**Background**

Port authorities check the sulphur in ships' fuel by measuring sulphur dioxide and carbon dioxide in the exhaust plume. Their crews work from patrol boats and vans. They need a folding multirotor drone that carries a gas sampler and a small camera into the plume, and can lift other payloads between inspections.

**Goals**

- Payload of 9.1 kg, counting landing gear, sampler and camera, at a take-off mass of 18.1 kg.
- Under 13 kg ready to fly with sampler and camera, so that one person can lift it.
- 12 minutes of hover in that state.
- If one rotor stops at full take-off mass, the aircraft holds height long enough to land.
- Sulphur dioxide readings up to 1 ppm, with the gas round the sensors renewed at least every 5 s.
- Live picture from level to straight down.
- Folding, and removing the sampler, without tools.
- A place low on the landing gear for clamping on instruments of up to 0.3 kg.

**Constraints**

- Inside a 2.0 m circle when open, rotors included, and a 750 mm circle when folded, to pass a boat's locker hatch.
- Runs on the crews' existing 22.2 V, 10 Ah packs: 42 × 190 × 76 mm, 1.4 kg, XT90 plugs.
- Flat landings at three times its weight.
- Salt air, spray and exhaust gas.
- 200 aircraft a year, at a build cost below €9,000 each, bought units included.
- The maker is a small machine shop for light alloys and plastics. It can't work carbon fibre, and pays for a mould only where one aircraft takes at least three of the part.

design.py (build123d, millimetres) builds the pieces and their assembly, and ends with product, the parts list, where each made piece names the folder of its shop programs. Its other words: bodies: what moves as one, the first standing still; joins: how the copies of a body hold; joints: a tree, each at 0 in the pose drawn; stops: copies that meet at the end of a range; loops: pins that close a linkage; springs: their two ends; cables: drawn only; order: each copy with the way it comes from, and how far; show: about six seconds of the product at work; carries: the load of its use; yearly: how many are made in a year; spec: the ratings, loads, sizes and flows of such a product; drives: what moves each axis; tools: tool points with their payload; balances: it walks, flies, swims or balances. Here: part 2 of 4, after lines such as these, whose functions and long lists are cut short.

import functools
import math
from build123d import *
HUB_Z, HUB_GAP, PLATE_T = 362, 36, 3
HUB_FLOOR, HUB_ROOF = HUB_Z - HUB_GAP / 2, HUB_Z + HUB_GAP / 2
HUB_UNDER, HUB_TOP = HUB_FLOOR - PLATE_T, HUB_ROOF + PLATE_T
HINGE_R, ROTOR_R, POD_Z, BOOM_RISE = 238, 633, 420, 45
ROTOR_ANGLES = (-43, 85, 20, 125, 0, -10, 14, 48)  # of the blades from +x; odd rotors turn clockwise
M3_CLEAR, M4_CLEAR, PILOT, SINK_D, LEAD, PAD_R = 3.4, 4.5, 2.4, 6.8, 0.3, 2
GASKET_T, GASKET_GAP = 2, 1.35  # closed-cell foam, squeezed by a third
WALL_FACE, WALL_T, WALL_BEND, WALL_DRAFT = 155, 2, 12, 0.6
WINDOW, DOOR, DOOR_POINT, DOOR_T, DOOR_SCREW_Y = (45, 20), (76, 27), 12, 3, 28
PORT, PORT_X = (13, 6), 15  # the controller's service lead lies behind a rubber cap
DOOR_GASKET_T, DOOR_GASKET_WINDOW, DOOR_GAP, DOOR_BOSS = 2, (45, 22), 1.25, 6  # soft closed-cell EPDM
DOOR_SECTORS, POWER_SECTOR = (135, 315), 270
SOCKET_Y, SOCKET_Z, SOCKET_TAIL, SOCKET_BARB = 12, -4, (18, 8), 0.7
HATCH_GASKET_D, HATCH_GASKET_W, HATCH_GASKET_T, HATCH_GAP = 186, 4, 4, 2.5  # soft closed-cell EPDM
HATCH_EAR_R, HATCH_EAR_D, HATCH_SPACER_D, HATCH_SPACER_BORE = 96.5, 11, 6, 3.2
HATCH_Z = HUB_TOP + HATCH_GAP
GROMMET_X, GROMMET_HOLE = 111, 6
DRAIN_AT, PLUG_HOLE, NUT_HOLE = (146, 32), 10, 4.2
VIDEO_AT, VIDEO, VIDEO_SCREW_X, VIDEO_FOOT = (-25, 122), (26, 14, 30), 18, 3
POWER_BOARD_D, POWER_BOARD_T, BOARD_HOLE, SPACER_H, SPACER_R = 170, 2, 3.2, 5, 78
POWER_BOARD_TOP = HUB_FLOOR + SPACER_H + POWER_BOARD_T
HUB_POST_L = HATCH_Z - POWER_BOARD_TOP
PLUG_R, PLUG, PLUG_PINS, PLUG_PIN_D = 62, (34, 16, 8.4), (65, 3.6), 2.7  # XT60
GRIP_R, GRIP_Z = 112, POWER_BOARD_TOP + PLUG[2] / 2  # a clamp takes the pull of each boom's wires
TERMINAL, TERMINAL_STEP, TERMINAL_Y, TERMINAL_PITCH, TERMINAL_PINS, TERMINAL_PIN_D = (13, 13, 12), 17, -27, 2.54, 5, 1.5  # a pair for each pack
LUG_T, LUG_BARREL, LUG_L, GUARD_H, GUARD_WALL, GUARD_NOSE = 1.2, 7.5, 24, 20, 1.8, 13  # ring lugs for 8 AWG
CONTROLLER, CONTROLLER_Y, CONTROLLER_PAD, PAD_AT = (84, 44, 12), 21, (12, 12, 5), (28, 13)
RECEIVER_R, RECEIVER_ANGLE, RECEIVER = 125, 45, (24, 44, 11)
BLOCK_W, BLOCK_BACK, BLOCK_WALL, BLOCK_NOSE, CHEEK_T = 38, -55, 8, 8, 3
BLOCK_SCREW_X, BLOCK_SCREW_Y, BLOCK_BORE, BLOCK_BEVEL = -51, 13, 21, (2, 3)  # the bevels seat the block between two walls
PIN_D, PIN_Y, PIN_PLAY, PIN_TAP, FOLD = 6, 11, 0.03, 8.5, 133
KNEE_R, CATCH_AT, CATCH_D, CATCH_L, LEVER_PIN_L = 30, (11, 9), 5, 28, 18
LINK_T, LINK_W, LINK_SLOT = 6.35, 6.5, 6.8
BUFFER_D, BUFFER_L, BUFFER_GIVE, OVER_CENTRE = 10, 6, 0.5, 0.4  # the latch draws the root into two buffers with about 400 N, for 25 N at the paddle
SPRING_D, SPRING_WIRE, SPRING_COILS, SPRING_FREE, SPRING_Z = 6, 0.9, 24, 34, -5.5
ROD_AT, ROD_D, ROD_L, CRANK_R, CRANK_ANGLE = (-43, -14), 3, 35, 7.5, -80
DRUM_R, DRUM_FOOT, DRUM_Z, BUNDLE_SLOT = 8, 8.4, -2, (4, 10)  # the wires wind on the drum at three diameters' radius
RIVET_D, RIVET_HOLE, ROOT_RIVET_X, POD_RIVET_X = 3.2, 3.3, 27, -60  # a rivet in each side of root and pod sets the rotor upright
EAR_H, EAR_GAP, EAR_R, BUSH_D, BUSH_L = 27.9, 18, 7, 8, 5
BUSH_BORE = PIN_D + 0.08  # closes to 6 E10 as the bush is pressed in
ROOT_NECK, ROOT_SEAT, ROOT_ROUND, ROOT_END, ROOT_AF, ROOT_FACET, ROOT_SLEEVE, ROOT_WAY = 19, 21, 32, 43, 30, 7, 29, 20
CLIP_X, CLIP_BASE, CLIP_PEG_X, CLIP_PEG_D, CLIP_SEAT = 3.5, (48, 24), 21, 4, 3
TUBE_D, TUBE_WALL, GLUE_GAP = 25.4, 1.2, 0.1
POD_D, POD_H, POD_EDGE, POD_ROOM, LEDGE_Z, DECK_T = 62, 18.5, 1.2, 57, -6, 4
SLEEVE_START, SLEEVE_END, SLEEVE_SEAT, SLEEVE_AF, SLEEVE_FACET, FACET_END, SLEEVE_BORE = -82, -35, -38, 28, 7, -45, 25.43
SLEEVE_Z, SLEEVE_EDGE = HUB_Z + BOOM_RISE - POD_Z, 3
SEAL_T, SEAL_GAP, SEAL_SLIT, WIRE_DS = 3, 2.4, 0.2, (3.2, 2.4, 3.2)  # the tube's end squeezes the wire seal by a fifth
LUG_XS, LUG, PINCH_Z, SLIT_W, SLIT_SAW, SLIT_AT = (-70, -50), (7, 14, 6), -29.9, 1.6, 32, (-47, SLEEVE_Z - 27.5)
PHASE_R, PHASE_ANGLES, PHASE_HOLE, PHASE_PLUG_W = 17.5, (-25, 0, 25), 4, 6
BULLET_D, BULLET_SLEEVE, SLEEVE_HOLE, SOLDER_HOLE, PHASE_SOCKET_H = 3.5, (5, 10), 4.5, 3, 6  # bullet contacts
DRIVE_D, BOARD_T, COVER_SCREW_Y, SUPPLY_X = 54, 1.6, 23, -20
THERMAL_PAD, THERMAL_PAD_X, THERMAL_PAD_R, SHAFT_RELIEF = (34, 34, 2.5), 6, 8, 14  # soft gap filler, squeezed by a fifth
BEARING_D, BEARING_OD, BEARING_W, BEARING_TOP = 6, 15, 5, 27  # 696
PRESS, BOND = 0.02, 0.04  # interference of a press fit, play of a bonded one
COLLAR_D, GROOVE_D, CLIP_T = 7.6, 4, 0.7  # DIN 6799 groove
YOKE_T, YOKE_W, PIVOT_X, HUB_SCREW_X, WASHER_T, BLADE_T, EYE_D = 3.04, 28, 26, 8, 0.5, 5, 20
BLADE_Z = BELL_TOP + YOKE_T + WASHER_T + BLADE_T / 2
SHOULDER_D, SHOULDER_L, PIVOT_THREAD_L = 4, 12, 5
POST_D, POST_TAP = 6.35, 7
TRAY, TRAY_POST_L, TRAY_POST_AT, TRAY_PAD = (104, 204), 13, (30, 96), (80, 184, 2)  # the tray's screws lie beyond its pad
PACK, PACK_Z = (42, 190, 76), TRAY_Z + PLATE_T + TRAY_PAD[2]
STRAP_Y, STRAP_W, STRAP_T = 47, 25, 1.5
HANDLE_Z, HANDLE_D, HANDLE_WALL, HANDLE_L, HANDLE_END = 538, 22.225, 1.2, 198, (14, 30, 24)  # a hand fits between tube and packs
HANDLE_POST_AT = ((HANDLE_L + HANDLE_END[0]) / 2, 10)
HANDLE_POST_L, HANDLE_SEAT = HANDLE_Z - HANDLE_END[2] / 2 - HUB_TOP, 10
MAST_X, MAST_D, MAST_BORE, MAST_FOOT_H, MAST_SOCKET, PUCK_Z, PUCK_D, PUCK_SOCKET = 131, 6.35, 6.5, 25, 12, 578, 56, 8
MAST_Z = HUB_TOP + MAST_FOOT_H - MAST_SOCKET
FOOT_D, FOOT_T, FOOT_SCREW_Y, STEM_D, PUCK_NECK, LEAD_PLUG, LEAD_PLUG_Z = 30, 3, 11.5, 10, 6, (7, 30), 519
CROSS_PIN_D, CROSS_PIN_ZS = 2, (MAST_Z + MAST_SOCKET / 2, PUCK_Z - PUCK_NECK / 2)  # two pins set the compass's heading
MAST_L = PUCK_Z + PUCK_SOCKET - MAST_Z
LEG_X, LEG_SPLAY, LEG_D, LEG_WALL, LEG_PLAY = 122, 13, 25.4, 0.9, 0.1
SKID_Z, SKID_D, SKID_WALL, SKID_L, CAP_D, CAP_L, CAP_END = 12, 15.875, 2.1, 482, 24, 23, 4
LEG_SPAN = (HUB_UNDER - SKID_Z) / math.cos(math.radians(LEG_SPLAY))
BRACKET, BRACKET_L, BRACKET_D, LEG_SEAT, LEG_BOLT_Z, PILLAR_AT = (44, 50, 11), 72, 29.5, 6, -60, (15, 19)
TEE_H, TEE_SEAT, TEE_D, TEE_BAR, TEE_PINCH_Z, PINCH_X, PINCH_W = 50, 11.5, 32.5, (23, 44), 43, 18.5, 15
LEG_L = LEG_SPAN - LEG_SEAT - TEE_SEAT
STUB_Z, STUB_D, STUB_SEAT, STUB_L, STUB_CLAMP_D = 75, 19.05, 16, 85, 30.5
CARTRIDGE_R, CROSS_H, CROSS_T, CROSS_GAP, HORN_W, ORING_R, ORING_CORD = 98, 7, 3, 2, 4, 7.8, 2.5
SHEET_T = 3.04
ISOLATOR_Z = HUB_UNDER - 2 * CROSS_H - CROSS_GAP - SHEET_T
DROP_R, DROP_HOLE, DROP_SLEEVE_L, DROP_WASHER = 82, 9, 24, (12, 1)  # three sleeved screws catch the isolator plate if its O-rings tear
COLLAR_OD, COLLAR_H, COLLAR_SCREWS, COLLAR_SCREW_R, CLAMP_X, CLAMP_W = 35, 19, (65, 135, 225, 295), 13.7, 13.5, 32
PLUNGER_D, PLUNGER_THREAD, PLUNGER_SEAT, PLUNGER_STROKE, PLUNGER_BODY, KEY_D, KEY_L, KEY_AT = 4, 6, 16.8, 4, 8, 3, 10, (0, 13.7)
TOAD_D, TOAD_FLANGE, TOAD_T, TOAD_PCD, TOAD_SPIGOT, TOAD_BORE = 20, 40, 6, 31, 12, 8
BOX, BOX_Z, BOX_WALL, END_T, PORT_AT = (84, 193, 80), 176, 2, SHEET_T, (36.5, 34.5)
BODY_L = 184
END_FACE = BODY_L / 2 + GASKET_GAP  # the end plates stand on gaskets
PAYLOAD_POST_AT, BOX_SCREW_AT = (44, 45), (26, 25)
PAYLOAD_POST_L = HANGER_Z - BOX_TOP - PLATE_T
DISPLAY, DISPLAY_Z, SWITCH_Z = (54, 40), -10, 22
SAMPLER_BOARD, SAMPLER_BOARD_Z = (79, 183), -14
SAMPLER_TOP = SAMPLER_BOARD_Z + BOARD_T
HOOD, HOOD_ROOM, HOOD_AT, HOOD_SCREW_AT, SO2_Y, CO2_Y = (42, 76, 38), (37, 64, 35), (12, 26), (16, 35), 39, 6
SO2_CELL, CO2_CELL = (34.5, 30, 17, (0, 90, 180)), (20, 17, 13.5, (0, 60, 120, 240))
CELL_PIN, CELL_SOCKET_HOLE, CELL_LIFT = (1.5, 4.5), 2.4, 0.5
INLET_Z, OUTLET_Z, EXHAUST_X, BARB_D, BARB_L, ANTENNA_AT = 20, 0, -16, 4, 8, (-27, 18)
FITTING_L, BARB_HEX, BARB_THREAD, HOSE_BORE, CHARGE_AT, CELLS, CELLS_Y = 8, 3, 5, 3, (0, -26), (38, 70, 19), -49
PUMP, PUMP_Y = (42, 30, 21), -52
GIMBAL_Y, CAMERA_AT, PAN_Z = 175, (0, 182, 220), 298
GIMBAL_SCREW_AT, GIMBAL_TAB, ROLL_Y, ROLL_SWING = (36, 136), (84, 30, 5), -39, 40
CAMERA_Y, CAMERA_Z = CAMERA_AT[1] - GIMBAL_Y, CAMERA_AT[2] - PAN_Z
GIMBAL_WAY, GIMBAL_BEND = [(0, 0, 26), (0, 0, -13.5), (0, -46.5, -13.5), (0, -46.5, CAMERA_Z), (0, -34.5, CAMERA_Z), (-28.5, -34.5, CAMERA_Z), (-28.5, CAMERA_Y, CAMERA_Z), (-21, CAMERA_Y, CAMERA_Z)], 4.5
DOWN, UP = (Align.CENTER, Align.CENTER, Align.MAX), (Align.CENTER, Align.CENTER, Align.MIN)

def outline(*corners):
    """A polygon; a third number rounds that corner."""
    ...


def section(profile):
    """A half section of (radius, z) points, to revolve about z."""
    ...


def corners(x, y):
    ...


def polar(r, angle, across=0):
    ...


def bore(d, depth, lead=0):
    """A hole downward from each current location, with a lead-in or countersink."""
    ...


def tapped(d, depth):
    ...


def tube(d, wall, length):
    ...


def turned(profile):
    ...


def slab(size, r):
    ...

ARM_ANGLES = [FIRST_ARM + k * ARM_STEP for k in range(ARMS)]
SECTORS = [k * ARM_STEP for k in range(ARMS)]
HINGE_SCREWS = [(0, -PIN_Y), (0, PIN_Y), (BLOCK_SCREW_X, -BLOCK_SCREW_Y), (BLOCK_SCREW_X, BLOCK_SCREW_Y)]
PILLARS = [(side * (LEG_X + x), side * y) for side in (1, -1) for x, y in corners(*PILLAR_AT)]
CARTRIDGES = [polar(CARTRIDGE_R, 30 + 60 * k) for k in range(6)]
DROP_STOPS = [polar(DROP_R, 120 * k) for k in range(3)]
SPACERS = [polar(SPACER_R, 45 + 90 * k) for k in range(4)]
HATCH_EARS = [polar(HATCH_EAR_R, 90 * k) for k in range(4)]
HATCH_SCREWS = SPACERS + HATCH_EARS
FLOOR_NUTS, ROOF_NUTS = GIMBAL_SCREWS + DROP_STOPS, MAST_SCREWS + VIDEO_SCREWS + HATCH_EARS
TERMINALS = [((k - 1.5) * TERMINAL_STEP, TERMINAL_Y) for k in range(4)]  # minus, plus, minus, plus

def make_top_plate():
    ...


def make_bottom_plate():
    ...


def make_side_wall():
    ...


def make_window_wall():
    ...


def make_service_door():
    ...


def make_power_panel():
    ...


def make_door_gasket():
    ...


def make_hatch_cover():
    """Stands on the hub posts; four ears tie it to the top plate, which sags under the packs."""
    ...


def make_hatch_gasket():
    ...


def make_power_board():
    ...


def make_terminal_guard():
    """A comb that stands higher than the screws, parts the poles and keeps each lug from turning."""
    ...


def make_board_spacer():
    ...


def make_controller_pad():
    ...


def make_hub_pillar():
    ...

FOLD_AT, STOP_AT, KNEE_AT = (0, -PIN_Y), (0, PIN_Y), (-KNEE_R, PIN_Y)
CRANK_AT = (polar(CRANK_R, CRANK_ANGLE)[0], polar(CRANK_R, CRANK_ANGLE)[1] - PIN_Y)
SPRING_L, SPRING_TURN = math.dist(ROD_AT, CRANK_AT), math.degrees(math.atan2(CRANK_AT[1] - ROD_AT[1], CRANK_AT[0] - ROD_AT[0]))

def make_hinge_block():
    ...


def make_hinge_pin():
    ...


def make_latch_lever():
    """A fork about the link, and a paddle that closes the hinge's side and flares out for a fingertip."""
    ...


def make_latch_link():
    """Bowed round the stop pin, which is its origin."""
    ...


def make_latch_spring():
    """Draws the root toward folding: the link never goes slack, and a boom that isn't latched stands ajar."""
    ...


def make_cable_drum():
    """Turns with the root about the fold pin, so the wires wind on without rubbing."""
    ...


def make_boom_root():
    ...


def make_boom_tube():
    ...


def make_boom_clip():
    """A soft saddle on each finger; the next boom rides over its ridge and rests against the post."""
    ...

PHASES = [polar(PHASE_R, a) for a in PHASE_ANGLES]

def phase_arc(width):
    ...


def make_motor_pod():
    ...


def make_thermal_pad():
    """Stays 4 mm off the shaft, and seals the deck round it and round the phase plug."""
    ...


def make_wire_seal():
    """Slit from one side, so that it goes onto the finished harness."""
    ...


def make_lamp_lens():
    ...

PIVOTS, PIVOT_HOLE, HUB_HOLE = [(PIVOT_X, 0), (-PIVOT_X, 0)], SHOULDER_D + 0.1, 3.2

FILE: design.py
# ---- Tray, handle and masts
def post(length, flats=False):
    with BuildPart() as p:
        with BuildSketch():
            if flats:
                RegularPolygon(POST_D / 2, 6, major_radius=False)
            else:
                Circle(POST_D / 2)
        extrude(amount=length)
        with Locations(Plane.XY.offset(length), Plane.XY.reverse()):
            tapped(3, POST_TAP + 1.5)
    return p.part


def make_tray_post():
    return tube(POST_D, (POST_D - 3) / 2, TRAY_POST_L)


def make_handle_post():
    return post(HANDLE_POST_L)


def make_hub_post():
    return post(HUB_POST_L, flats=True)


def make_payload_post():
    return post(PAYLOAD_POST_L)


def make_battery_tray():
    with BuildPart() as p:
        with BuildSketch():
            RectangleRounded(*TRAY, 12)
            with GridLocations(36, 40, 2, 4):
                RectangleRounded(28, 30, 6, mode=Mode.SUBTRACT)
            with Locations(*corners(PACK[0] + STRAP_T / 2, STRAP_Y)):
                SlotOverall(STRAP_W + 5, 4, rotation=90, mode=Mode.SUBTRACT)
        extrude(amount=PLATE_T)
        with Locations(*[(*at, PLATE_T) for at in corners(*TRAY_POST_AT)]):
            bore(M3_CLEAR, PLATE_T, (SINK_D - M3_CLEAR) / 2)
    return p.part


def make_battery_pad():
    return slab(TRAY_PAD, PAD_R)


def make_battery_pack():
    with BuildPart() as p:
        Box(*PACK, align=UP)
        fillet(p.edges(), 4)
    return p.part


def make_battery_strap():
    high = PACK[2] + TRAY_PAD[2] + PLATE_T
    with BuildPart() as p:
        with BuildSketch(Plane.XZ):
            with Locations((0, high / 2)):
                add(outline((-PACK[0] - STRAP_T, -high / 2 - STRAP_T, 2), (PACK[0] + STRAP_T, -high / 2 - STRAP_T, 2), (PACK[0] + STRAP_T, high / 2 + STRAP_T, 5.5), (-PACK[0] - STRAP_T, high / 2 + STRAP_T, 5.5)))
                add(outline((-PACK[0], -high / 2, 0.5), (PACK[0], -high / 2, 0.5), (PACK[0], high / 2, 4), (-PACK[0], high / 2, 4)), mode=Mode.SUBTRACT)
        extrude(amount=STRAP_W / 2, both=True)
    return p.part


def make_handle_tube():
    return tube(HANDLE_D, HANDLE_WALL, HANDLE_L)


HANDLE_SPIGOT, SPIGOT_L, SPIGOT_HOLLOW, HEAD_BORE = round(HANDLE_D - 2 * HANDLE_WALL - 2 * GLUE_GAP, 1), 12, (11, 18), 6


def make_handle_end():
    """The spigot points to -x."""
    long, half, high = HANDLE_END[0], HANDLE_END[1] / 2, HANDLE_END[2] / 2
    with BuildPart() as p:
        extrude(Plane.YZ * outline((-half, -high, 1), (half, -high, 1), (half, high, 7), (-half, high, 7)), amount=long)
        with Locations(Plane.YZ):
            Cylinder(HANDLE_SPIGOT / 2, SPIGOT_L, align=DOWN)
        chamfer(p.edges().sort_by(Axis.X)[0], 0.5)
        with Locations(Plane.YZ.reverse().offset(SPIGOT_L)):
            bore(*SPIGOT_HOLLOW)
        with Locations((long / 2, HANDLE_POST_AT[1], high), (long / 2, -HANDLE_POST_AT[1], high)):
            bore(HEAD_BORE, 2 * high - HANDLE_SEAT)
            bore(M3_CLEAR, 2 * high)
    return p.part


MAST_FOOT = [(STEM_D / 2 - 0.5, MAST_FOOT_H), (STEM_D / 2, MAST_FOOT_H - 0.5), (STEM_D / 2, 7.5), (8.3, FOOT_T), (FOOT_D / 2, FOOT_T), (FOOT_D / 2, 0)]


def cross_hole(z):
    with Locations(Location((0, 0, z), (90, 0, 0))):
        Cylinder(CROSS_PIN_D / 2, STEM_D + 1, mode=Mode.SUBTRACT)


def make_mast_foot():
    with BuildPart() as p:
        revolve(section([(0, MAST_FOOT_H), *MAST_FOOT, (0, 0)]), Axis.Z)
        with Locations((0, 0, MAST_FOOT_H)):
            bore(MAST_BORE, MAST_SOCKET, LEAD)
        with Locations((0, FOOT_SCREW_Y, FOOT_T), (0, -FOOT_SCREW_Y, FOOT_T)):
            bore(HUB_HOLE, FOOT_T)
        cross_hole(CROSS_PIN_ZS[0] - HUB_TOP)
    return p.part


def make_mast():
    with BuildPart() as p:
        Cylinder(MAST_D / 2, MAST_L, align=UP)
        for z in CROSS_PIN_ZS:
            cross_hole(z - MAST_Z)
    return p.part


def make_satellite_antenna():
    r = PUCK_D / 2
    with BuildPart() as p:
        revolve(section([(MAST_BORE / 2, -PUCK_NECK), (STEM_D / 2, -PUCK_NECK), (STEM_D / 2, 0), (9, 3), (r - 5, 5, 6), (r, 10, 3), (r, 16, 4), (r - 7, 22, 10), (0, 23), (0, PUCK_SOCKET), (MAST_BORE / 2, PUCK_SOCKET)]), Axis.Z)
        cross_hole(CROSS_PIN_ZS[1] - PUCK_Z)
    return p.part


# ---- Legs: z along the leg
BRACKET_FACE = Plane(Rot(0, LEG_SPLAY, 0))


def make_leg_bracket():
    with BuildPart() as p:
        with BuildSketch(Plane.XY.offset(-BRACKET[2])):
            RectangleRounded(*BRACKET[:2], 7)
        extrude(amount=20)
        split(bisect_by=BRACKET_FACE, keep=Keep.BOTTOM)
        with Locations((0, 0, -BRACKET[2])):
            Cylinder(BRACKET_D / 2, BRACKET_L - BRACKET[2], align=DOWN)
        with Locations(Plane.XY.reverse().offset(BRACKET_L)):
            bore(LEG_D + LEG_PLAY, BRACKET_L - LEG_SEAT, 0.5)
        with Locations(BRACKET_FACE):
            with Locations(*corners(*PILLAR_AT)):
                bore(4, 16)
        with Locations(Location((0, 0, LEG_BOLT_Z), (0, 90, 0))):
            Cylinder(M4_CLEAR / 2, BRACKET_D + 2, mode=Mode.SUBTRACT)
    return p.part


LEG_HOLE, LEG_HOLE_Z = 4.2, LEG_SPAN + LEG_BOLT_Z - TEE_SEAT


def make_leg_tube():
    with BuildPart() as p:
        add(tube(LEG_D, LEG_WALL, LEG_L))
        with Locations(Location((0, 0, LEG_HOLE_Z), (0, 90, 0))):
            Cylinder(LEG_HOLE / 2, LEG_D + 2, mode=Mode.SUBTRACT)
    return p.part


def pinch(z, slit_from, slit_to):
    """A lug on +x with its slit and cross hole."""
    with BuildSketch(Plane.XZ) as lug:
        with Locations((PINCH_X - 4, z)):
            SlotOverall(19, 11)
    extrude(lug.sketch, amount=PINCH_W / 2, both=True)
    with Locations((0, 0, slit_from)):
        Box(30, 1.4, slit_to - slit_from, align=(Align.MIN, Align.CENTER, Align.MIN), mode=Mode.SUBTRACT)
    with Locations(Location((PINCH_X, 0, z), (90, 0, 0))):
        Cylinder(M3_CLEAR / 2, PINCH_W, mode=Mode.SUBTRACT)


def make_skid_tee():
    with BuildPart() as p:
        revolve(section([(0, -4), (9, -4), (TEE_D / 2, 9, 8), (TEE_D / 2, TEE_H, 1), (0, TEE_H)]), Axis.Z)
        Cylinder(TEE_BAR[0] / 2, TEE_BAR[1], rotation=(90, 0, 0))
        pinch(TEE_PINCH_Z, 20, TEE_H)
        with Locations((0, 0, TEE_H)):
            bore(LEG_D + LEG_PLAY, TEE_H - TEE_SEAT, 0.5)
        with Locations(Plane.XZ.offset(TEE_BAR[1] / 2)):
            bore(SKID_D + 2 * GLUE_GAP, TEE_BAR[1], 0.5)
    return p.part


def make_stub_clamp():
    with BuildPart() as p:
        Cylinder(STUB_CLAMP_D / 2, 24)
        with Locations(Plane.YZ):
            Cylinder(11.5, 38, align=DOWN)
        pinch(0, -12, 12)
        with Locations((0, 0, 12)):
            bore(LEG_D + LEG_PLAY, 24, 0.5)
        with Locations(Plane.YZ.reverse().offset(38)):
            bore(STUB_D + 2 * GLUE_GAP, 38 - STUB_SEAT, 0.5)
    return p.part


def make_stub_tube():
    return tube(STUB_D, LEG_WALL, STUB_L)


def make_skid_tube():
    return tube(SKID_D, SKID_WALL, SKID_L)


def make_skid_cap():
    """The floor of its socket is z = 0."""
    r, grip = CAP_D / 2, SKID_D / 2 - 0.15
    return turned([(0, -CAP_END), (r, -CAP_END, 5), (r, CAP_L - CAP_END, 2), (grip + 0.7, CAP_L - CAP_END), (grip, CAP_L - CAP_END - 1), (grip, 0), (0, 0)])


# ---- Isolator and coupling
def make_cartridge_half():
    """Three horns for O-rings on a boss; the boss's end is z = 0."""
    with BuildPart() as p:
        with BuildSketch(Plane.XY.offset(CROSS_H - CROSS_T)):
            Circle(5)
            with PolarLocations(6, 3):
                Rectangle(12, HORN_W)
            with PolarLocations(11, 3):
                SlotOverall(HORN_W + 1.6, 3, rotation=90)
        extrude(amount=CROSS_T)
        Cone(3.6, 3.8, CROSS_H - CROSS_T, align=UP)
        Cylinder(PILOT / 2, CROSS_H, align=UP, mode=Mode.SUBTRACT)
    return p.part


def make_isolator_ring():
    with BuildPart() as p:
        with BuildSketch(Plane.YZ, mode=Mode.PRIVATE) as loop:
            RectangleRounded(HORN_W + ORING_CORD, 2 * CROSS_T + CROSS_GAP + ORING_CORD, 1.7)
        path = loop.sketch.wire()
        with BuildSketch(Plane(path @ 0, z_dir=path % 0)) as cord:
            Circle(ORING_CORD / 2)
        sweep(cord.sketch, path)
    return p.part


COLLAR_HOLES = [polar(COLLAR_SCREW_R, a) for a in COLLAR_SCREWS]


def make_isolator_plate():
    cell, strut = CARTRIDGE_R / 2, 8
    inner = cell / math.sqrt(3) - strut
    with BuildPart() as p:
        with BuildSketch() as s:
            RegularPolygon(CARTRIDGE_R + strut, 6, rotation=30)
            fillet(s.vertices(), 10)
            height = cell * math.sqrt(3) / 2
            for x, y, turn in ((height * 2 / 3, 0, 180), (height * 4 / 3, 0, 0), (height * 5 / 3, cell / 2, 180), (height * 5 / 3, -cell / 2, 180)):
                with PolarLocations(0, 6):
                    with Locations(Location((x, y), turn)):
                        add(outline(*[(*polar(inner, 120 * k), 3.5) for k in range(3)]), mode=Mode.SUBTRACT)
            Circle(COLLAR_OD / 2 + 3)
            with Locations(*DROP_STOPS):
                Circle(DROP_HOLE / 2, mode=Mode.SUBTRACT)
            with Locations(*CARTRIDGES, *COLLAR_HOLES):
                Circle(M3_CLEAR / 2, mode=Mode.SUBTRACT)
        extrude(amount=SHEET_T)
    return p.part


def make_drop_sleeve():
    return tube(POST_D, (POST_D - M3_CLEAR) / 2, DROP_SLEEVE_L)


def make_coupling_collar():
    """The top face is z = 0."""
    with BuildPart() as p:
        with BuildSketch():
            Circle(COLLAR_OD / 2)
            with Locations((CLAMP_X - 1, 0)):
                RectangleRounded(17, CLAMP_W, 2)
            Rectangle(COLLAR_OD, SLIT_W, align=(Align.MIN, Align.CENTER), mode=Mode.SUBTRACT)
            with Locations((-PLUNGER_SEAT, 0)):
                Rectangle(5, COLLAR_OD, align=(Align.MAX, Align.CENTER), mode=Mode.SUBTRACT)
        extrude(amount=-COLLAR_H)
        with Locations(Plane.XY.reverse().offset(COLLAR_H)):
            bore(TOAD_D, COLLAR_H, 0.5)
        with Locations(*COLLAR_HOLES):
            tapped(3, PIN_TAP)
        with Locations(Plane((CLAMP_X, -CLAMP_W / 2, -COLLAR_H / 2), z_dir=(0, -1, 0))):
            bore(M4_CLEAR, CLAMP_W / 2)
            bore(4, CLAMP_W)
        with Locations(Plane((-PLUNGER_SEAT, 0, -COLLAR_H / 2), z_dir=(-1, 0, 0))):
            bore(PLUNGER_THREAD, PLUNGER_SEAT)
        with Locations(Plane((*KEY_AT, -COLLAR_H), z_dir=(0, 0, -1))):
            bore(KEY_D + 0.2, KEY_L - TOAD_T + 1, 0.5)
    return p.part


TOAD_R = TOAD_D / 2 - 0.02
TOAD = [(TOAD_R - 2.2, COLLAR_H - 0.5), (TOAD_R, COLLAR_H - 4.3), (TOAD_R, 0), (TOAD_FLANGE / 2, 0), (TOAD_FLANGE / 2, -TOAD_T)]
TOAD_GROOVE = (8, (COLLAR_H - PLUNGER_D) / 2 - 0.2, (COLLAR_H + PLUNGER_D) / 2 + 0.2)
TOAD_UNDER = [(TOAD_SPIGOT / 2 - 0.05 - LEAD, -TOAD_T - 2), (TOAD_SPIGOT / 2 - 0.05, -TOAD_T - 2 + LEAD), (TOAD_SPIGOT / 2 - 0.05, -TOAD_T), (TOAD_FLANGE / 2, -TOAD_T)]
TOAD_SCREWS = [polar(TOAD_PCD / 2, 45 + 90 * k) for k in range(4)]


def make_coupling_post():
    """Its 30 degree cone pushes the collar's plunger back, which drops into the groove as the safety catch; a dowel sets the heading."""
    root, low, high = TOAD_GROOVE
    with BuildPart() as p:
        revolve(section([(TOAD_BORE / 2, COLLAR_H - 0.5), *TOAD[:2], (TOAD_R, high), (root, high), (root, low), (TOAD_R, low), *TOAD[2:], *TOAD_UNDER[-2::-1], (TOAD_BORE / 2, -TOAD_T - 2)]), Axis.Z)
        with Locations(*TOAD_SCREWS):
            bore(3, TOAD_T)
        with Locations(KEY_AT):
            bore(KEY_D - PRESS, TOAD_T)
    return p.part


def make_hanger_cross():
    x, y = PAYLOAD_POST_AT
    with BuildPart() as p:
        with BuildSketch() as s:
            for way in (1, -1):
                SlotCenterToCenter(2 * math.hypot(x, y), 15, rotation=way * math.degrees(math.atan2(y, x)))
            Circle(TOAD_FLANGE / 2 + 1)
            fillet(s.vertices().filter_by(lambda v: abs(math.hypot(v.X, v.Y) - TOAD_FLANGE / 2 - 1) < 0.01 and min(abs(v.X), abs(v.Y)) > 1), 4)
            Circle(TOAD_SPIGOT / 2, mode=Mode.SUBTRACT)
            with Locations(*corners(x, y), *TOAD_SCREWS):
                Circle(M3_CLEAR / 2, mode=Mode.SUBTRACT)
        extrude(amount=SHEET_T)
    return p.part


def make_hanger_plate():
    x, y = PAYLOAD_POST_AT
    with BuildPart() as p:
        with BuildSketch():
            RectangleRounded(2 * x + 12, 2 * y + 12, 6)
            RectangleRounded(36, 70, 8, mode=Mode.SUBTRACT)
            with Locations(*corners(*BOX_SCREW_AT)):
                Circle(M3_CLEAR / 2, mode=Mode.SUBTRACT)
        extrude(amount=PLATE_T)
        with Locations(Plane.XY.reverse()):
            with Locations(*corners(x, y)):
                bore(M3_CLEAR, PLATE_T, (SINK_D - M3_CLEAR) / 2)
    return p.part


# ---- Sampler
def box_section():
    """Extruded, with open screw ports, board slots and two lands for the hanger."""
    x, z = BOX[0] / 2 - BOX_WALL, BOX[2] / 2 - BOX_WALL
    with BuildSketch() as s:
        RectangleRounded(BOX[0], BOX[2], 3)
        with BuildSketch(mode=Mode.SUBTRACT):
            Rectangle(2 * x, 2 * z)
            with Locations(*corners(PORT_AT[0] + 1.5, PORT_AT[1] + 1.5)):
                RectangleRounded(9.4, 9.4, 3, mode=Mode.SUBTRACT)
            with Locations((BOX_SCREW_AT[0], z), (-BOX_SCREW_AT[0], z)):
                RectangleRounded(8, 4, 1, mode=Mode.SUBTRACT)
            with Locations(*[(side * x, SAMPLER_BOARD_Z + level) for side in (1, -1) for level in (-0.8, BOARD_T + 1.1)]):
                RectangleRounded(5.6, 1.6, 0.5, mode=Mode.SUBTRACT)
        for px, pz in corners(*PORT_AT):
            with Locations(Location((px, pz), math.degrees(math.atan2(-math.copysign(1, pz), -math.copysign(1, px))))):
                Circle(PILOT / 2, mode=Mode.SUBTRACT)
                Rectangle(5, 1.4, align=(Align.MIN, Align.CENTER), mode=Mode.SUBTRACT)
    return s.sketch


def make_sampler_body():
    with BuildPart() as p:
        extrude(Plane.XZ * box_section(), amount=BODY_L / 2, both=True)
        with Locations(*[(*at, BOX[2] / 2) for at in corners(*BOX_SCREW_AT)]):
            bore(3, 5)
    return p.part


FRONT_PORTS = {5: [(HOOD_AT[0], INLET_Z), (EXHAUST_X, OUTLET_Z)], 6: [ANTENNA_AT], 8: [CHARGE_AT]}
REAR_PORTS = {8: [(0, SWITCH_Z)]}


def end_plate(ports, window):
    with BuildPart() as p:
        with BuildSketch():
            RectangleRounded(BOX[0], BOX[2], 3)
            with Locations(*corners(*PORT_AT)):
                Circle(M3_CLEAR / 2, mode=Mode.SUBTRACT)
            for d, points in ports.items():
                with Locations(*points):
                    Circle(d / 2, mode=Mode.SUBTRACT)
            if window:
                with Locations((0, DISPLAY_Z)):
                    RectangleRounded(*DISPLAY, 2, mode=Mode.SUBTRACT)
        extrude(amount=END_T)
    return p.part


def make_front_plate():
    return end_plate(FRONT_PORTS, False)


def make_rear_plate():
    return end_plate(REAR_PORTS, True)


def make_end_gasket():
    """Its corners widen round the screws."""
    x, y = BOX[0] / 2 - 4, BOX[2] / 2 - 4
    with BuildPart() as p:
        with BuildSketch():
            RectangleRounded(BOX[0], BOX[2], 3)
            add(outline((x, y - 8), (x - 8, y), (8 - x, y), (-x, y - 8), (-x, 8 - y), (8 - x, -y), (x - 8, -y), (x, 8 - y)), mode=Mode.SUBTRACT)
            with Locations(*corners(*PORT_AT)):
                Circle(BOARD_HOLE / 2, mode=Mode.SUBTRACT)
        extrude(amount=GASKET_T)
    return p.part


HOOD_SCREWS = [(HOOD_AT[0] + x, HOOD_AT[1] + y) for x, y in corners(*HOOD_SCREW_AT)]
SO2_PINS, CO2_PINS = [[(HOOD_AT[0] + polar(cell[2] / 2, a)[0], y + polar(cell[2] / 2, a)[1]) for a in cell[3]] for cell, y in ((SO2_CELL, SO2_Y), (CO2_CELL, CO2_Y))]
HOOD_PORTS = [Plane((0, way * HOOD[1] / 2, z - SAMPLER_TOP - GASKET_GAP), x_dir=(1, 0, 0), z_dir=(0, way, 0)) for way, z in ((1, INLET_Z), (-1, OUTLET_Z))]


_x, _y, _notch = SAMPLER_BOARD[0] / 2, SAMPLER_BOARD[1] / 2, DISPLAY[0] / 2 + 4
SAMPLER_OUTLINE = [(_x, _y), (-_x, _y), (-_x, -_y), (-_notch, -_y), (3 - _notch, 3 - _y), (_notch - 3, 3 - _y), (_notch, -_y), (_x, -_y)]


def make_sampler_board():
    with BuildPart() as p:
        with BuildSketch():
            add(outline(*SAMPLER_OUTLINE))
            with Locations(*HOOD_SCREWS):
                Circle(BOARD_HOLE / 2, mode=Mode.SUBTRACT)
            with Locations(*SO2_PINS, *CO2_PINS):
                Circle(CELL_SOCKET_HOLE / 2, mode=Mode.SUBTRACT)
        extrude(amount=BOARD_T)
    return p.part


def make_flow_hood():
    """PTFE takes up no sulfur dioxide."""
    with BuildPart() as p:
        add(slab(HOOD, 4))
        add(slab(HOOD_ROOM, 6), mode=Mode.SUBTRACT)
        with Locations(Plane.XY.reverse()):
            with Locations(*corners(*HOOD_SCREW_AT)):
                bore(PILOT, 12)
        with Locations(*HOOD_PORTS):
            bore(BARB_THREAD, (HOOD[1] - HOOD_ROOM[1]) / 2)
    return p.part


def make_hood_gasket():
    with BuildPart() as p:
        with BuildSketch():
            RectangleRounded(*HOOD[:2], 4)
            RectangleRounded(*HOOD_ROOM[:2], 6, mode=Mode.SUBTRACT)
            with Locations(*corners(*HOOD_SCREW_AT)):
                Circle(BOARD_HOLE / 2, mode=Mode.SUBTRACT)
        extrude(amount=GASKET_T)
    return p.part


# ---- Bought parts
SCREW_HEADS = {"ISO4762": {3: (5.5, 3, 2.5), 4: (7, 4, 3)}, "ISO7380": {3: (5.7, 1.65, 2), 5: (9.5, 2.75, 3)}, "ISO10642": {3: (6.72, 1.86, 2)}, "TAPPING": {2.9: (5.5, 2.4, 2)}}


@functools.cache
def make_screw(standard, d, length):
    across, high, key = SCREW_HEADS[standard][d]
    r, top = across / 2, 0 if standard == "ISO10642" else high
    head = {"ISO4762": [(d / 2, 0), (r, 0), (r, high - 0.3), (r - 0.3, high)], "ISO10642": [(d / 2, -high), (r, 0)]}.get(standard, [(d / 2, 0), (r, 0), (r, high / 3), (r * 0.55, high)])
    with BuildPart() as p:
        revolve(section([(0, -length), (d / 2, -length), *head, (0, top)]), Axis.Z)
        with BuildSketch(Plane.XY.offset(top)):
            RegularPolygon(key / 2, 6, major_radius=False)
        extrude(amount=-high * 0.55, mode=Mode.SUBTRACT)
    return p.part


def make_pivot_screw():
    with BuildPart() as p:
        add(make_screw("ISO4762", SHOULDER_D, SHOULDER_L))
        Cylinder(3 / 2, SHOULDER_L + PIVOT_THREAD_L, align=DOWN)
        split(bisect_by=Plane.XY.offset(3), keep=Keep.BOTTOM)
    return p.part


def make_thin_nut(d):
    af, high = {5: (8, 2.5), 6: (10, 3), 8: (13, 4)}[d]
    with BuildPart() as p:
        with BuildSketch():
            RegularPolygon(af / 2, 6, major_radius=False)
            Circle(d / 2, mode=Mode.SUBTRACT)
        extrude(amount=high)
    return p.part


@functools.cache
def make_lock_nut(d):
    af, body, high = {3: (5.5, 2.4, 4), 4: (7, 3.2, 5)}[d]
    with BuildPart() as p:
        with BuildSketch():
            RegularPolygon(af / 2, 6, major_radius=False)
        extrude(amount=body)
        Cylinder(af / 2 - 0.2, high, align=UP)
        Cylinder(d / 2, high, align=UP, mode=Mode.SUBTRACT)
    return p.part


def make_dowel(d, length):
    return turned([(0, 0), (d / 2 - d / 10, 0), (d / 2, d / 10), (d / 2, length - d / 10), (d / 2 - d / 10, length), (0, length)])


def make_rivet(grip):
    """As set: its shank fills the hole and its tail is spread behind the tube's wall."""
    r = RIVET_HOLE / 2
    return turned([(0, -grip - 2.5), (r, -grip - 2.5), (r + 0.6, -grip - 1.2), (r, -grip - 0.2), (r, 0), (RIVET_D, 0), (RIVET_D, 0.3), (r, 1), (0.9, 1), (0.9, 0), (0, 0)])


def make_hinge_bush():
    return turned([(BUSH_BORE / 2, 1), (6, 1), (6, 0), (BUSH_D / 2 + PRESS, 0), (BUSH_D / 2 + PRESS, 1 - BUSH_L), (BUSH_BORE / 2, 1 - BUSH_L)])


def ball_track(r):
    return [(r, BEARING_W / 2 - 1), (r - 0.6, BEARING_W / 2 - 0.6), (r - 0.6, BEARING_W / 2 + 0.6), (r, BEARING_W / 2 + 1)]


def make_inner_ring():
    return turned([(BEARING_D / 2, 0), (4.47, 0), *ball_track(4.47), (4.47, BEARING_W), (BEARING_D / 2, BEARING_W)])


def make_outer_ring():
    return turned([(4.5, 0.3), (6.5, 0.3), (6.5, 0), (BEARING_OD / 2, 0), (BEARING_OD / 2, BEARING_W), (6.5, BEARING_W), (6.5, BEARING_W - 0.3), (4.5, BEARING_W - 0.3), *ball_track(4.5)[::-1]])


def make_shaft_clip():
    with BuildPart() as p:
        add(tube(9, (9 - GROOVE_D) / 2, CLIP_T))
        Box(5, 3.4, 2, align=(Align.MIN, Align.CENTER, Align.CENTER), mode=Mode.SUBTRACT)
    return p.part


def make_boom_plug():
    with BuildPart() as p:
        extrude(Plane.YZ * outline((-PLUG[1] / 2, 0), (PLUG[1] / 2 - 2.5, 0), (PLUG[1] / 2, 2.5), (PLUG[1] / 2, PLUG[2] - 2.5), (PLUG[1] / 2 - 2.5, PLUG[2]), (-PLUG[1] / 2, PLUG[2])), amount=PLUG[0])
    return p.part


def make_power_terminal():
    with BuildPart() as p:
        add(slab(TERMINAL, 1))
        with GridLocations(TERMINAL_PITCH, TERMINAL_PITCH, TERMINAL_PINS, TERMINAL_PINS):
            Cylinder(TERMINAL_PIN_D / 2 + PRESS, POWER_BOARD_T + 1.5, align=DOWN)
        with Locations((0, 0, TERMINAL[2])):
            bore(5, TERMINAL[2] - 3)
    return p.part


def make_ring_lug():
    with BuildPart() as p:
        with BuildSketch():
            Circle(5.5)
            Rectangle(LUG_BARREL - 1, LUG_L / 2, align=(Align.CENTER, Align.MAX))
            Circle(5.3 / 2, mode=Mode.SUBTRACT)
        extrude(amount=LUG_T)
        with Locations(Plane((0, -LUG_L, LUG_BARREL / 2 + 0.2), z_dir=(0, 1, 0))):
            add(tube(LUG_BARREL, 0.9, LUG_L - 8))
    return p.part


def make_plate_nut():
    """Its knurled shank is pressed into the plate from the hub's inside."""
    return turned([(1.5, 1.5), (2.8, 1.5), (2.8, 0), (NUT_HOLE / 2 + PRESS, 0), (NUT_HOLE / 2 + PRESS, -1.5), (1.5, -1.5)])


def make_hatch_spacer():
    return tube(HATCH_SPACER_D, (HATCH_SPACER_D - HATCH_SPACER_BORE) / 2, HATCH_GAP)


def make_cable_clamp():
    high = GRIP_Z - HUB_FLOOR
    with BuildPart() as p:
        add(slab((16, 16, 2), 2))
        add(slab((6, 8, high + 7), 1))
        with Locations((0, 0, high)):
            Box(6, WIRE_DS[0], sum(WIRE_DS) + 0.4, mode=Mode.SUBTRACT)
            Box(6, 1, 8, align=UP, mode=Mode.SUBTRACT)
    return p.part


def make_phase_plug():
    """Hangs under the motor; its arc goes into the deck one way only."""
    with BuildPart() as p:
        extrude(phase_arc(PHASE_PLUG_W), amount=DECK_T, dir=(0, 0, -1))
        with Locations(*[(*at, LEDGE_Z - BOARD_T - PHASE_SOCKET_H) for at in PHASES]):
            add(make_dowel(BULLET_D, PHASE_SOCKET_H - LEDGE_Z))
    return p.part


def make_phase_socket():
    """The pins enter through the board."""
    with BuildPart() as p:
        extrude(phase_arc(PHASE_PLUG_W), amount=PHASE_SOCKET_H, dir=(0, 0, -1))
        with Locations(*[(*at, BOARD_T) for at in PHASES]):
            Cylinder(SLEEVE_HOLE / 2 - 0.05, BOARD_T, align=DOWN)
            bore(BULLET_D, BOARD_T + PHASE_SOCKET_H)
    return p.part


def make_supply_plug():
    """Lies under the board, with a leg through it."""
    d, length = BULLET_SLEEVE
    with BuildPart() as p:
        with Locations(Plane((d / 2, 0, -d / 2), z_dir=(1, 0, 0))):
            Box(d, d, d, align=DOWN)
            Cylinder(d / 2 - 0.1, length - 1, align=DOWN)
        Cylinder(SOLDER_HOLE / 2 - 0.05, BOARD_T, align=UP)
    return p.part


def make_power_socket():
    """x points out of the panel."""
    with BuildPart() as p:
        with Locations((6, 0, -8)):
            add(slab((12, 22, 16), 2))
        with BuildSketch(Plane.YZ):
            RectangleRounded(*SOCKET_TAIL, 1)
        extrude(amount=-10)
        side, behind = SOCKET_TAIL[0] / 2, -DOOR_T - 0.1
        extrude(outline((behind, side + SOCKET_BARB), (behind - 4, side), (behind - 4, -side), (behind, -side - SOCKET_BARB)), amount=2.5, both=True)
        with Locations((6.5, 0, 0)):
            add(slab((7, 17, 8), 2), mode=Mode.SUBTRACT)
    return p.part


def make_pack_plug():
    with BuildPart() as p:
        add(slab((10, 21, 18), 2))
        with Locations((0, 0, -8)):
            add(slab((7 + 2 * PRESS, 17 + 2 * PRESS, 8), 2))
    return p.part


def make_grommet():
    r = GROMMET_HOLE / 2
    return turned([(1.8, 1.5), (r + 1.5, 1.5, 0.7), (r + 1.5, 0), (r, 0), (r, -PLATE_T), (r + 1.5, -PLATE_T), (r + 1.5, -PLATE_T - 1.5, 0.7), (1.8, -PLATE_T - 1.5)])

def make_port_cap():
    with BuildPart() as p:
        for z, high, lip in ((0, 1, 2), (-DOOR_T, DOOR_T, 0), (-DOOR_T - 1, 1, 0.6)):
            with BuildSketch(Plane.XY.offset(z)):
                SlotOverall(PORT[0] + 2 * lip, PORT[1] + 2 * lip, rotation=90)
            extrude(amount=high)
        with BuildSketch(Plane.XY.offset(1)):
            SlotOverall(*PORT, rotation=90)
        extrude(amount=-0.4, mode=Mode.SUBTRACT)
    return p.part


def make_cable_bush():
    """The boom's plug is pushed through its slit membrane, which then closes on the wires."""
    r = BLOCK_BORE / 2
    with BuildPart() as p:
        revolve(section([(0, 1), (r + 1.5, 1), (r + 1.5, 0), (r + 0.1, 0), (r + 0.1, -BLOCK_WALL), (r - 1.2, -BLOCK_WALL), (r - 1.2, 0), (0, 0)]), Axis.Z)
        with BuildSketch():
            SlotOverall(BUNDLE_SLOT[1], BUNDLE_SLOT[0])
            with PolarLocations(0, 2, 0, 180):
                Rectangle(BLOCK_BORE - 3, SEAL_SLIT)
        extrude(amount=1, mode=Mode.SUBTRACT)
    return p.part


def make_antenna_plug():
    """In the antenna's lead, with a clip for the mast, which is its z axis."""
    d, length = LEAD_PLUG
    with BuildPart() as p:
        with Locations((d, 0)):
            add(make_dowel(d, length))
        with Locations((0, 0, length / 2)):
            Cylinder(MAST_D / 2 + 1, 10)
            Cylinder(MAST_D / 2 - PRESS, 10, mode=Mode.SUBTRACT)
            Box(MAST_D, MAST_D - 1, 10, align=(Align.MAX, Align.CENTER, Align.CENTER), mode=Mode.SUBTRACT)
    return p.part


def make_video_transmitter():
    with BuildPart() as p:
        add(slab(VIDEO, 2))
        add(slab((2 * VIDEO_SCREW_X + 10, VIDEO[1], VIDEO_FOOT), 4))
        Cylinder(3, VIDEO[2] + 6, align=UP)
        with Locations((VIDEO_SCREW_X, 0, VIDEO_FOOT), (-VIDEO_SCREW_X, 0, VIDEO_FOOT)):
            bore(M3_CLEAR, VIDEO_FOOT)
    return p.part


def make_video_antenna():
    return turned([(3, 0), (4, 0), (4, 9), (2.2, 11), (2.2, 50), (4, 56), (16, 58, 2), (16, 64, 3), (8, 73, 8), (0, 74), (0, 7), (3, 7)])


def make_stub_plug():
    return turned([(0, 3), (STUB_D / 2, 3, 1.5), (STUB_D / 2, 0), (STUB_D / 2 - LEG_WALL + 0.2, 0), (STUB_D / 2 - LEG_WALL + 0.2, -10), (STUB_D / 2 - 2.5, -10), (STUB_D / 2 - 2.5, 0), (0, 0)])


CLAMP_STUD = 30


def make_clamp_lever():
    with BuildPart() as p:
        revolve(section([(0, -CLAMP_STUD), (2, -CLAMP_STUD), (2, 0), (4, 0), (4, 5), (5, 6), (5, 13, 1), (0, 13)]), Axis.Z)
        extrude(Plane.XZ * outline((0, 7), (26, 11, 1), (26, 14.5, 1), (0, 12.5)), amount=3, both=True)
    return p.part


PLUNGER_NOSE, PLUNGER_TIP = TOAD_D / 2 + 0.4 - PLUNGER_SEAT, TOAD_GROOVE[0] + 0.1 - PLUNGER_SEAT


def make_plunger_body():
    """Its shoulder is z = 0."""
    r = (PLUNGER_D + PIN_PLAY) / 2
    return turned([(r, PLUNGER_NOSE), (PLUNGER_THREAD / 2, PLUNGER_NOSE), (PLUNGER_THREAD / 2, 0), (4.5, 0), (4.5, PLUNGER_BODY), (r, PLUNGER_BODY)])


def make_plunger_pin():
    r = PLUNGER_D / 2
    return turned([(0, PLUNGER_TIP), (r - LEAD, PLUNGER_TIP), (r, PLUNGER_TIP + LEAD), (r, PLUNGER_BODY), (4, PLUNGER_BODY), (4, PLUNGER_BODY + 5), (6, PLUNGER_BODY + 8), (6, PLUNGER_BODY + 11, 1.5), (0, PLUNGER_BODY + 11)])


def make_gas_cell(d, high, circle, angles):
    with BuildPart() as p:
        Cylinder(d / 2, high, align=UP)
        chamfer(p.edges().sort_by(Axis.Z)[-1], 1)
        with Locations(*[polar(circle / 2, a) for a in angles]):
            Cylinder(CELL_PIN[0] / 2, CELL_PIN[1], align=DOWN)
    return p.part


def make_cell_socket():
    r, grip = CELL_SOCKET_HOLE / 2 - 0.05, CELL_PIN[0] / 2
    return turned([(0, -5.5), (r, -5.5), (r, 0), (r + 0.4, 0), (r + 0.4, CELL_LIFT), (grip, CELL_LIFT), (grip, -5), (0, -5)])


def make_hood_barb():
    with BuildPart() as p:
        with BuildSketch():
            RegularPolygon(4, 6, major_radius=False)
        extrude(amount=BARB_HEX)
        Cylinder(BARB_THREAD / 2, BARB_THREAD, align=DOWN)
        with Locations((0, 0, BARB_HEX + BARB_L)):
            Cylinder(BARB_D / 2 - 0.2, BARB_L, align=DOWN)
            Cone(BARB_D / 2 + 0.2, BARB_D / 2 - 0.2, BARB_L / 2, align=DOWN)
            bore(2.2, BARB_HEX + BARB_L + BARB_THREAD)
    return p.part


def make_display():
    with BuildPart() as p:
        add(slab((DISPLAY[0] - 0.4, DISPLAY[1] - 0.4, END_T - 0.5), 2))
        with Locations((0, 0, -2)):
            add(slab((DISPLAY[0] + 5, DISPLAY[1] + 5, 2), 2))
    return p.part


def fitting(d, outside, length, barb):
    """Screwed through an end plate from outside and locked by a nut; its shoulder is z = 0."""
    inside = [(BARB_D / 2, -FITTING_L - BARB_L), (BARB_D / 2, -FITTING_L)] if barb else []
    way = 1.1 if barb else 0
    return turned([(way, inside[0][1] if barb else -FITTING_L), *inside, (d / 2, -FITTING_L), (d / 2, 0), (outside / 2, 0), (outside / 2, length, 1.5), (way, length)])


def make_gas_pump():
    with BuildPart() as p:
        add(slab(PUMP, 3))
        with Locations(*[Plane((x - (HOOD_AT[0] + EXHAUST_X) / 2, PUMP[1] / 2 + BARB_L, OUTLET_Z - SAMPLER_TOP), z_dir=(0, 1, 0)) for x in (HOOD_AT[0], EXHAUST_X)]):
            Cylinder(BARB_D / 2, BARB_L, align=DOWN)
            bore(2.2, BARB_L + 6)
        with Locations((0, PUMP[1] / 2 - 6, OUTLET_Z - SAMPLER_TOP)):
            Box(HOOD_AT[0] - EXHAUST_X + 3, 4, 4, mode=Mode.SUBTRACT)
    return p.part


def make_hose(length):
    return tube(HOSE_BORE + 3, 1.5, length)


def gimbal_duct():
    with BuildPart() as p:
        with BuildLine():
            FilletPolyline(*GIMBAL_WAY, radius=GIMBAL_BEND)
        with BuildSketch(Plane.XY.offset(GIMBAL_WAY[0][2])):
            Circle(1.5)
        sweep()
    return p.part


def make_gimbal_base():
    """Like the gimbal's other parts, it has the pan face at z = 0; its tab is screwed to the hub from below."""
    x, y, top = GIMBAL_SCREW_AT[0], GIMBAL_SCREW_AT[1] - GIMBAL_Y, HUB_UNDER - PAN_Z
    with BuildPart() as p:
        for z, t in ((top - 5, 5), (top - 21, 3)):
            with Locations((0, -14, z)):
                add(slab((56, 70, t), 8))
        with Locations((0, y, top - GIMBAL_TAB[2])):
            add(slab(GIMBAL_TAB, 5))
        with Locations(*[(a, b - 12, top - 5) for a, b in corners(20, 22)]):
            Cylinder(6, 13, align=DOWN)
        Cylinder(15, top - 21, align=UP)
        with Locations(*[(a, b + y, top) for a, b in corners(x, 9)]):
            bore(M3_CLEAR, GIMBAL_TAB[2])
        add(gimbal_duct(), mode=Mode.SUBTRACT)
    return p.part


def make_gimbal_yoke():
    """From the pan motor down to the roll motor."""
    with BuildPart() as p:
        Cylinder(15, 18, align=DOWN)
        extrude(Plane.YZ * outline((0, -9), (-52, -9, 12), (-52, CAMERA_Z), (-41, CAMERA_Z), (-41, -18, 7), (0, -18)), amount=9, both=True)
        with Locations(Plane((0, ROLL_Y, CAMERA_Z), z_dir=(0, 1, 0))):
            Cylinder(16, 14, align=DOWN)
        add(gimbal_duct(), mode=Mode.SUBTRACT)
    return p.part


def make_roll_arm():
    """From the roll motor round the camera to the tilt motor."""
    with BuildPart() as p:
        with Locations(Plane((0, ROLL_Y, CAMERA_Z), z_dir=(0, 1, 0))):
            Cylinder(16, 8, align=UP)
        extrude(Plane.XY.offset(CAMERA_Z) * outline((0, -31), (-25, -31, 6), (-25, CAMERA_Y), (-32, CAMERA_Y), (-32, -38, 9), (0, -38)), amount=7, both=True)
        with Locations(Plane((-25, CAMERA_Y, CAMERA_Z), z_dir=(1, 0, 0))):
            Cylinder(15, 9, align=DOWN)
            bore(26, 7)
        add(gimbal_duct(), mode=Mode.SUBTRACT)
    return p.part


def make_tilt_motor():
    with BuildPart() as p:
        with Locations(Plane((-32, CAMERA_Y, CAMERA_Z), z_dir=(1, 0, 0))):
            Cylinder(13, 10.5, align=UP)
        add(gimbal_duct(), mode=Mode.SUBTRACT)
    return p.part


def make_camera():
    with BuildPart() as p:
        Box(43, 48, 44)
        fillet(p.edges().filter_by(Axis.X), 12)
        with Locations(Plane((0, 38, 0), z_dir=(0, 1, 0))):
            Cylinder(15, 18, align=DOWN)
            bore(24, 2)
    return p.part


# ---- Places
FLIP = Rot(180, 0, 0)
ARM = [Rot(0, 0, a) for a in ARM_ANGLES]
HINGE = [a * Pos(HINGE_R, 0, HUB_Z) for a in ARM]
POD = [a * Pos(ROTOR_R, 0, POD_Z) for a in ARM]
ROTOR = [pod * Rot(0, 0, turn - a) for pod, turn, a in zip(POD, ROTOR_ANGLES, ARM_ANGLES)]
BLADES = [[rotor * Rot(0, 0, turn) * Pos(PIVOT_X, 0, BLADE_Z) for turn in (0, 180)] for rotor in ROTOR]
SIDES = [Rot(0, 0, 0), Rot(0, 0, 180)]
LEG_TOP = [side * Pos(LEG_X, 0, HUB_UNDER) * Rot(0, -LEG_SPLAY, 0) for side in SIDES]
LEG = [top * Pos(0, 0, -LEG_SPAN) for top in LEG_TOP]
ALONG_X, AGAINST_X, ALONG_Y, AGAINST_Y = Rot(0, 90, 0), Rot(0, -90, 0), Rot(-90, 0, 0), Rot(90, 0, 0)
WINDOW_SECTORS = (*DOOR_SECTORS, POWER_SECTOR)
PLAIN_SECTORS = [a for a in SECTORS if a not in WINDOW_SECTORS]
DOORS = [Rot(0, 0, a) * Pos(WALL_FACE + DOOR_GAP, 0, HUB_Z) * Location(Plane.YZ) for a in WINDOW_SECTORS]
PANEL_FACE = WALL_FACE + DOOR_GAP + DOOR_T
SOCKETS = [Rot(0, 0, POWER_SECTOR) * Pos(PANEL_FACE, y, HUB_Z + SOCKET_Z) for y in (SOCKET_Y, -SOCKET_Y)]
CARTRIDGE = [Rot(0, 0, 30 + 60 * k) * Pos(CARTRIDGE_R, 0, 0) for k in range(6)]
SAMPLER = Pos(0, 0, BOX_Z)
FRONT = SAMPLER * Pos(0, END_FACE + END_T, 0) * AGAINST_Y
REAR = SAMPLER * Pos(0, -END_FACE, 0) * AGAINST_Y
HOSES = [(HOOD_AT[0], INLET_Z, HOOD_AT[1] + HOOD[1] / 2 + BARB_HEX + 1, END_FACE + END_T - FITTING_L - 1), (HOOD_AT[0], OUTLET_Z, PUMP_Y + PUMP[1] / 2 + 1, HOOD_AT[1] - HOOD[1] / 2 - BARB_HEX - 1),
         (EXHAUST_X, OUTLET_Z, PUMP_Y + PUMP[1] / 2 + 1, END_FACE + END_T - FITTING_L - 1)]  # x, z, from y, to y
CONTROLLER_Z = POWER_BOARD_TOP + CONTROLLER_PAD[2]
PLUNGER = Pos(-PLUNGER_SEAT, 0, ISOLATOR_Z - COLLAR_H / 2) * AGAINST_X
FLOW_HOOD = SAMPLER * Pos(*HOOD_AT, SAMPLER_TOP + GASKET_GAP)
PAN = Pos(0, GIMBAL_Y, PAN_Z)


def level(points, z, turn=Location()):
    return [Pos(*at, z) * turn for at in points]


def copies(piece, frames, places=(Location(),)):
    return [frame * place * piece for frame in frames for place in places]


if __name__ == "__main__":
    lens, cross = make_lamp_lens(), make_cartridge_half()
    sunk, cap, button, tapping = [functools.partial(make_screw, *kind) for kind in (("ISO10642", 3), ("ISO4762", 3), ("ISO7380", 3), ("TAPPING", 2.9))]
    hoses = [SAMPLER * Pos(x, start, z) * ALONG_Y * make_hose(end - start) for x, z, start, end in HOSES]
    assembly = Compound(children=[
        Pos(0, 0, HUB_UNDER) * FLIP * make_bottom_plate(),  # Bottom plate-1
        Pos(0, 0, HUB_TOP) * make_top_plate(),  # Top plate-1
        *copies(make_side_wall(), [Rot(0, 0, a) * Pos(0, 0, HUB_Z) for a in PLAIN_SECTORS]),  # Side wall
        *copies(make_window_wall(), [Rot(0, 0, a) * Pos(0, 0, HUB_Z) for a in WINDOW_SECTORS]),  # Window wall
        *copies(make_service_door(), DOORS[:2]),  # Service door
        DOORS[2] * make_power_panel(),  # Power panel-1
        *copies(make_door_gasket(), DOORS, [Pos(0, 0, -DOOR_GASKET_T)]),  # Door gasket
        *copies(make_port_cap(), DOORS[:2], [Pos(PORT_X, 0, DOOR_T)]),  # Port cap
        *copies(tapping(9.5), DOORS, level([(DOOR_SCREW_Y, 0), (-DOOR_SCREW_Y, 0)], DOOR_T)),  # Door screw
        *copies(make_power_socket(), SOCKETS),  # Power socket
        *copies(make_pack_plug(), SOCKETS, [Pos(6.5, 0, 8)]),  # Pack plug
        Pos(0, 0, HUB_FLOOR + SPACER_H) * make_power_board(),  # Power board-1
        *copies(make_board_spacer(), level(SPACERS, HUB_FLOOR)),  # Board spacer
        *copies(button(16), level(SPACERS, HUB_UNDER, FLIP)),  # Board screw
        *copies(make_hub_post(), level(SPACERS, POWER_BOARD_TOP)),  # Hub post
        Pos(0, 0, HATCH_Z) * make_hatch_cover(),  # Hatch cover-1
        Pos(0, 0, HATCH_Z - HATCH_GASKET_T) * make_hatch_gasket(),  # Hatch gasket-1
        *copies(make_hatch_spacer(), level(HATCH_EARS, HUB_TOP)),  # Hatch spacer
        *copies(tube(7, (7 - 3.2) / 2, WASHER_T), level(HATCH_SCREWS, HATCH_Z + PLATE_T)),  # Hatch washer
        *copies(button(10), level(HATCH_SCREWS, HATCH_Z + PLATE_T + WASHER_T)),  # Hatch screw
        *copies(make_boom_plug(), ARM, [Pos(PLUG_R, 0, POWER_BOARD_TOP)]),  # Boom plug
        *copies(make_cable_clamp(), ARM, [Pos(GRIP_R, 0, HUB_FLOOR)]),  # Cable clamp
        *copies(make_power_terminal(), level(TERMINALS, POWER_BOARD_TOP)),  # Power terminal
        *copies(make_ring_lug(), level(TERMINALS, POWER_BOARD_TOP + TERMINAL[2])),  # Ring lug
        *copies(make_screw("ISO7380", 5, 8), level(TERMINALS, POWER_BOARD_TOP + TERMINAL[2] + LUG_T)),  # Terminal screw
        Pos(0, TERMINAL_Y, POWER_BOARD_TOP) * make_terminal_guard(),  # Terminal guard-1
        *copies(make_plate_nut(), level(FLOOR_NUTS, HUB_FLOOR) + level(ROOF_NUTS, HUB_ROOF, FLIP)),  # Plate nut
        *copies(make_controller_pad(), [Pos(0, CONTROLLER_Y)], level(corners(*PAD_AT), POWER_BOARD_TOP)),  # Controller pad
        Pos(0, CONTROLLER_Y, CONTROLLER_Z) * slab(CONTROLLER, 4),  # Flight controller-1
        Rot(0, 0, RECEIVER_ANGLE) * Pos(RECEIVER_R, 0, HUB_FLOOR) * slab(RECEIVER, 2),  # Receiver-1
        *copies(make_hub_pillar(), level(PILLARS, HUB_FLOOR)),  # Hub pillar
        *copies(make_hinge_block(), HINGE),  # Hinge block
        *copies(make_cable_bush(), HINGE, [Pos(BLOCK_BACK, 0) * AGAINST_X]),  # Cable bush
        *copies(make_hinge_pin(), HINGE, level(HINGE_SCREWS[:2], -HUB_GAP / 2)),  # Hinge pin
        *copies(sunk(10), HINGE, level(HINGE_SCREWS, HUB_UNDER - HUB_Z, FLIP)),  # Lower hinge screw
        *copies(sunk(10), HINGE, level(HINGE_SCREWS, HUB_TOP - HUB_Z)),  # Upper hinge screw
        *copies(make_latch_lever(), HINGE, [Pos(*STOP_AT)]),  # Latch lever
        *copies(make_latch_link(), HINGE, [Pos(*STOP_AT, -LINK_T / 2)]),  # Latch link
        *copies(make_dowel(CATCH_D, LEVER_PIN_L), HINGE, [Pos(*KNEE_AT, -LEVER_PIN_L / 2)]),  # Lever pin
        *copies(tube(BUFFER_D, (BUFFER_D - PIN_D) / 2, BUFFER_L), HINGE, [Pos(*STOP_AT, EAR_GAP / 2), Pos(*STOP_AT, -EAR_GAP / 2) * FLIP]),  # Stop buffer
        *copies(make_latch_spring(), HINGE, [Pos(*ROD_AT, SPRING_Z) * Rot(0, 0, SPRING_TURN) * ALONG_X]),  # Latch spring
        *copies(make_dowel(ROD_D, ROD_L), HINGE, [Pos(*ROD_AT, -ROD_L / 2)]),  # Spring rod
        *copies(make_dowel(ROD_D, CATCH_L), HINGE, [Pos(*CRANK_AT, -CATCH_L / 2)]),  # Crank pin
        *copies(make_cable_drum(), HINGE, [Pos(*FOLD_AT)]),  # Cable drum
        *copies(make_boom_clip(), HINGE, [Pos(BLOCK_SCREW_X, 0, HUB_TOP - HUB_Z)]),  # Boom clip
        *copies(button(12), HINGE, [Pos(BLOCK_SCREW_X, 0, HUB_TOP - HUB_Z + CLIP_SEAT)]),  # Clip screw
        *copies(make_boom_root(), HINGE),  # Boom root
        *copies(make_hinge_bush(), HINGE, [Pos(0, -PIN_Y, EAR_H / 2), Pos(0, -PIN_Y, -EAR_H / 2) * FLIP]),  # Hinge bush
        *copies(make_dowel(CATCH_D, CATCH_L), HINGE, [Pos(*CATCH_AT, -CATCH_L / 2)]),  # Catch pin
        *copies(make_boom_tube(), HINGE, [Pos(ROOT_SEAT, 0)]),  # Boom tube
        *copies(make_rivet((ROOT_AF - TUBE_D) / 2 + TUBE_WALL), HINGE, [Pos(ROOT_RIVET_X, 0) * side * Pos(0, 0, ROOT_AF / 2) for side in (ALONG_Y, AGAINST_Y)]),  # Root rivet
        *copies(make_rivet((SLEEVE_AF - TUBE_D) / 2 + TUBE_WALL), POD, [Pos(POD_RIVET_X, 0, SLEEVE_Z) * side * Pos(0, 0, SLEEVE_AF / 2) for side in (ALONG_Y, AGAINST_Y)]),  # Pod rivet
        *copies(make_motor_pod(), POD),  # Motor pod
        *copies(make_wire_seal(), POD, [Plane((SLEEVE_SEAT, 0, SLEEVE_Z), x_dir=(0, -1, 0), z_dir=(-1, 0, 0)).location]),  # Wire seal
        *copies(cap(14), POD, [Pos(x, LUG[1] / 2, PINCH_Z) * ALONG_Y for x in LUG_XS]),  # Pod screw
        *copies(make_thermal_pad(), POD, [Pos(THERMAL_PAD_X, 0, LEDGE_Z)]),  # Thermal pad
